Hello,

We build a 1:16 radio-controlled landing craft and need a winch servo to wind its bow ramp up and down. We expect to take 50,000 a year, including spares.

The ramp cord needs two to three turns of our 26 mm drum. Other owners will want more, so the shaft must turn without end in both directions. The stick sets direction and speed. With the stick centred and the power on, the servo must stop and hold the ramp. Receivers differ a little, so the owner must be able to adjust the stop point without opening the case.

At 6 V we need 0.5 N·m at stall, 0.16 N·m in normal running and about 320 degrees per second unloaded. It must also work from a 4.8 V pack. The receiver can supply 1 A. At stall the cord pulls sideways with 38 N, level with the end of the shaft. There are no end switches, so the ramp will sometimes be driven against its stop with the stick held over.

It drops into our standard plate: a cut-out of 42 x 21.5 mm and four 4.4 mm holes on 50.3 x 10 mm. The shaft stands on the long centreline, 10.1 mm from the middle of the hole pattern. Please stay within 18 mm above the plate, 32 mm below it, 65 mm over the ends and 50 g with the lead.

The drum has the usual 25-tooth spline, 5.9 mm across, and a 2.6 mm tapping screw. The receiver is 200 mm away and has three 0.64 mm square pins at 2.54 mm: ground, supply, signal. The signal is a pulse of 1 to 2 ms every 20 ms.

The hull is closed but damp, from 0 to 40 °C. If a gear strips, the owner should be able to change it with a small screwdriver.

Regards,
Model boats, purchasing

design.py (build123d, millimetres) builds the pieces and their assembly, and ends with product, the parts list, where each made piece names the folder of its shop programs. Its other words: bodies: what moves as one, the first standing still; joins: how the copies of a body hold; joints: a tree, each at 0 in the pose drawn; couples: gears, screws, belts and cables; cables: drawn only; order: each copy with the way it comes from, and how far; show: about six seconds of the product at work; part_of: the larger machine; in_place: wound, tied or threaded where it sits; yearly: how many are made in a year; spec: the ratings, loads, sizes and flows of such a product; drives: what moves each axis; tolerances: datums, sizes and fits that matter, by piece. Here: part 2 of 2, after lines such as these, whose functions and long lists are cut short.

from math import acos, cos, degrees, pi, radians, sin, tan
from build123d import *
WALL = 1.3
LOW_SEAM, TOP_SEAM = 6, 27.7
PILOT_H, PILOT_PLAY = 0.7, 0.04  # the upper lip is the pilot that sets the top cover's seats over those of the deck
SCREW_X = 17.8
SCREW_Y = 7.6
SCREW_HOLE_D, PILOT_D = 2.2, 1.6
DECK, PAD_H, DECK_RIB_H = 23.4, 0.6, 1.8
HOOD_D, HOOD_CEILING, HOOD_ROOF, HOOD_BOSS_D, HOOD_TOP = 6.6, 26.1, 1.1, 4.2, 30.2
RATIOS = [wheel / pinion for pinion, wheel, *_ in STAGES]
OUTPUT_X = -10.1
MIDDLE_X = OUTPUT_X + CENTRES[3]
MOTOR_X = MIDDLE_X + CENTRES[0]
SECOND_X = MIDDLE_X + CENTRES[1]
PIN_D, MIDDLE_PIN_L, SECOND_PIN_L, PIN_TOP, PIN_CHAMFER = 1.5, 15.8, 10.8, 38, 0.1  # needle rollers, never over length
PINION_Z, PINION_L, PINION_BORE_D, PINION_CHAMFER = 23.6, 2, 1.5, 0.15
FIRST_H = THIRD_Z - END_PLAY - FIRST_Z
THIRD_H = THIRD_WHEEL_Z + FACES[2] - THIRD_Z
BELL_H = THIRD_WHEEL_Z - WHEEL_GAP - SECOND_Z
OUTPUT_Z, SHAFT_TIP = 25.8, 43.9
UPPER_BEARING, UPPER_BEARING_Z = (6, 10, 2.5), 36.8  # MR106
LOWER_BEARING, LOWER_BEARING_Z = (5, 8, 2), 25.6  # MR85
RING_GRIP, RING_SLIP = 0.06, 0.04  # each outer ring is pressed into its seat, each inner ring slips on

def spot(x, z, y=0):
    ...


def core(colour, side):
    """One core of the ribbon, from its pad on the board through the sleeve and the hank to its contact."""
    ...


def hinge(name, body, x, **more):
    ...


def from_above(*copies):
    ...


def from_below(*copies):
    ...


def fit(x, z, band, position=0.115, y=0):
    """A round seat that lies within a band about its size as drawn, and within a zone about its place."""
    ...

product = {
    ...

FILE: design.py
    "bodies": {
        "case": ["Middle case-1"],
        "output": ["Output gear-1", "Lower bearing outer ring-1", "Upper bearing inner ring-1"],
        "third gear": ["Third gear-1"],
        "second gear": ["Second gear-1"],
        "first gear": ["First gear-1"],
        "rotor": ["Motor rotor-1", "Motor pinion-1"],
        "trimmer": ["Potentiometer shaft-1"],
    },
    "joins": [
        ["Motor pinion-1", "Motor rotor-1", "press"],
        ["Motor-1", "Control board-1", "solder"],
        ["Potentiometer-1", "Control board-1", "solder"],
        ["Motor-1", "Middle case-1", "glue"],
        ["Middle pin-1", "Middle case-1", "press"],
        ["Second pin-1", "Middle case-1", "press"],
        # Each bearing is pressed in by its outer ring, aside, so that no press force passes through its balls
        ["Lower bearing outer ring-1", "Output gear-1", "press"],
        ["Upper bearing outer ring-1", "Top cover-1", "press"],
    ],
    "joints": [
        hinge("output", "output", OUTPUT_X),
        hinge("third gear", "third gear", MIDDLE_X),
        hinge("second gear", "second gear", SECOND_X),
        hinge("first gear", "first gear", MIDDLE_X),
        hinge("rotor", "rotor", MOTOR_X),
        hinge("trimmer", "trimmer", OUTPUT_X, range=[-100, 100], holds_by=["Potentiometer shaft-1", "Potentiometer-1"]),
    ],
    "couples": [
        {"follows": "third gear", "drive": "output", "ratio": -RATIOS[3], "between": ["Third gear-1", "Output gear-1"]},
        {"follows": "second gear", "drive": "third gear", "ratio": -RATIOS[2], "between": ["Second gear-1", "Third gear-1"]},
        {"follows": "first gear", "drive": "second gear", "ratio": -RATIOS[1], "between": ["First gear-1", "Second gear-1"]},
        {"follows": "rotor", "drive": "first gear", "ratio": -RATIOS[0], "between": ["Motor pinion-1", "First gear-1"]},
    ],
    # 11600 rpm and 0.0036 N m through 218 to 1, at 90% a stage: 53 rpm and 0.5 N m at stall, a third of it in running
    # It has no mechanical brake. Friction holds 0.1 N m; under power the board shorts the motor at rest and drives it against any creep (0.05 A for the rated load)
    "drives": [{"joint": "output", "by": ["Motor-1", "Motor rotor-1"], "rated": 0.16, "peak": 0.5, "speed": 320, "brake": False}],
    # Rails: VBAT, 4.8 to 6 V and 1 A from the receiver (red and black core); +3V3, 10 mA from the board's regulator
    # Motor: H-bridge Q1 to Q4 (4 A; forward, reverse, brake and coast) on VBAT, through its two tabs, which are soldered into the board
    # Motor voltage: each tab through a divider to an analogue input of U1, which tells creep and stall from it
    # Potentiometer: between +3V3 and ground, its wiper on an analogue input of U1, through its three pins
    # Command: pulses of 1 to 2 ms every 20 ms on the white core, to a timer input of U1; without pulses the winch stops and holds
    "cables": [core("white", 1), core("red", 0), core("black", -1)],
    "order": [
        {"group": "motor", "steps": [{"put": ["Motor-1", "Motor rotor-1"]}, from_above("Motor pinion-1")]},
        {"group": "electronics", "steps": [{"put": ["Control board-1"]}, from_above("@motor"), from_above("Potentiometer-1", "Potentiometer shaft-1")]},
        {"group": "output", "steps": [{"put": ["Output gear-1"]}, from_below("Lower bearing inner ring-1", "Lower bearing outer ring-1")]},
        {"group": "cover", "steps": [{"put": ["Top cover-1"]}, from_below("Upper bearing inner ring-1", "Upper bearing outer ring-1")]},
        {"put": ["Middle case-1"]},
        from_above("Middle pin-1", "Second pin-1"),
        from_below("@electronics"),
        from_below("Cable sleeve-1"),
        from_below("Bottom cover-1"),
        from_above("First gear-1"),
        from_above("Second gear-1"),
        from_above("@output"),
        from_above("Third gear-1"),
        from_above("@cover"),
        from_below(*[f"Case screw-{k}" for k in (1, 2, 3, 4)]),
        {"put": ["Plug housing-1", "Plug contact-1", "Plug contact-2", "Plug contact-3"], "from": [0, 0, 1], "travel": 25},
        {"put": ["Twist tie-1"], "in_place": "tied"},
    ],
    "show": [
        {"move": {"output": 810}, "seconds": 2.6, "steady": True},
        {"move": {"output": 810}, "seconds": 0.8},
        {"move": {"output": 0}, "seconds": 2.6, "steady": True},
    ],
    "part_of": "model landing craft",
    # Core pins are ground to size. In deck and cover alike the middle pin's seat is the datum from which the other seats are placed
    "tolerances": {
        "Middle case": {"datums": [[SCREW_X - PILOT_D, SCREW_Y, TOP_SEAM + PILOT_H], [MIDDLE_X, 0, DECK - WALL / 2]],
                        "features": [fit(MIDDLE_X, DECK - WALL / 2, 0.066, None), fit(SECOND_X, HOOD_TOP - PIN_D, 0.066), fit(MOTOR_X, DECK - WALL / 2, 0.076),
                                     fit(OUTPUT_X, LOWER_BEARING_Z + 1, 0.078, 0.13, y=(LOWER_BEARING[0] - RING_SLIP) / 2)]},
        "Top cover": {"datums": [[SCREW_X - PILOT_D, SCREW_Y, TOP_SEAM + PILOT_H], [MIDDLE_X, 0, PIN_TOP - 0.5]],
                      "features": [fit(MIDDLE_X, PIN_TOP - 0.5, 0.066, None), fit(SECOND_X, PIN_TOP - 0.5, 0.066), fit(OUTPUT_X, UPPER_BEARING_Z + 1, 0.116, 0.13)]},
        "Motor pinion": {"features": [{"at": [0, 0, PINION_L / 2], "size": [0, 0.025]}]},
        "First gear": {"features": [fit(0, FIRST_H / 2, 0.066, None)]},
        "Second gear": {"features": [fit(0, BELL_H, 0.066, None)]},
        "Third gear": {"features": [fit(0, THIRD_H / 2, 0.066, None)]},
        "Output gear": {"features": [fit(0, LOWER_BEARING[2] / 2, 0.086, None),
                                     fit(0, UPPER_BEARING_Z - OUTPUT_Z + 1, 0.08, None, y=(UPPER_BEARING[0] - RING_SLIP) / 2)]},
    },
    "spec": {"grams": 41, "volts": 6, "watts": 6,
             "work": [{"drive": "rotor", "by": "motor", "out": "output", "newtons": 500, "rated": 3.6}],
             "loads": [{"joint": "output", "newton_metres": 0.5},
                       {"on": "Output gear-1", "newtons": 38, "way": [0, -1, 0], "at": spot(OUTPUT_X, SHAFT_TIP)}]},
}
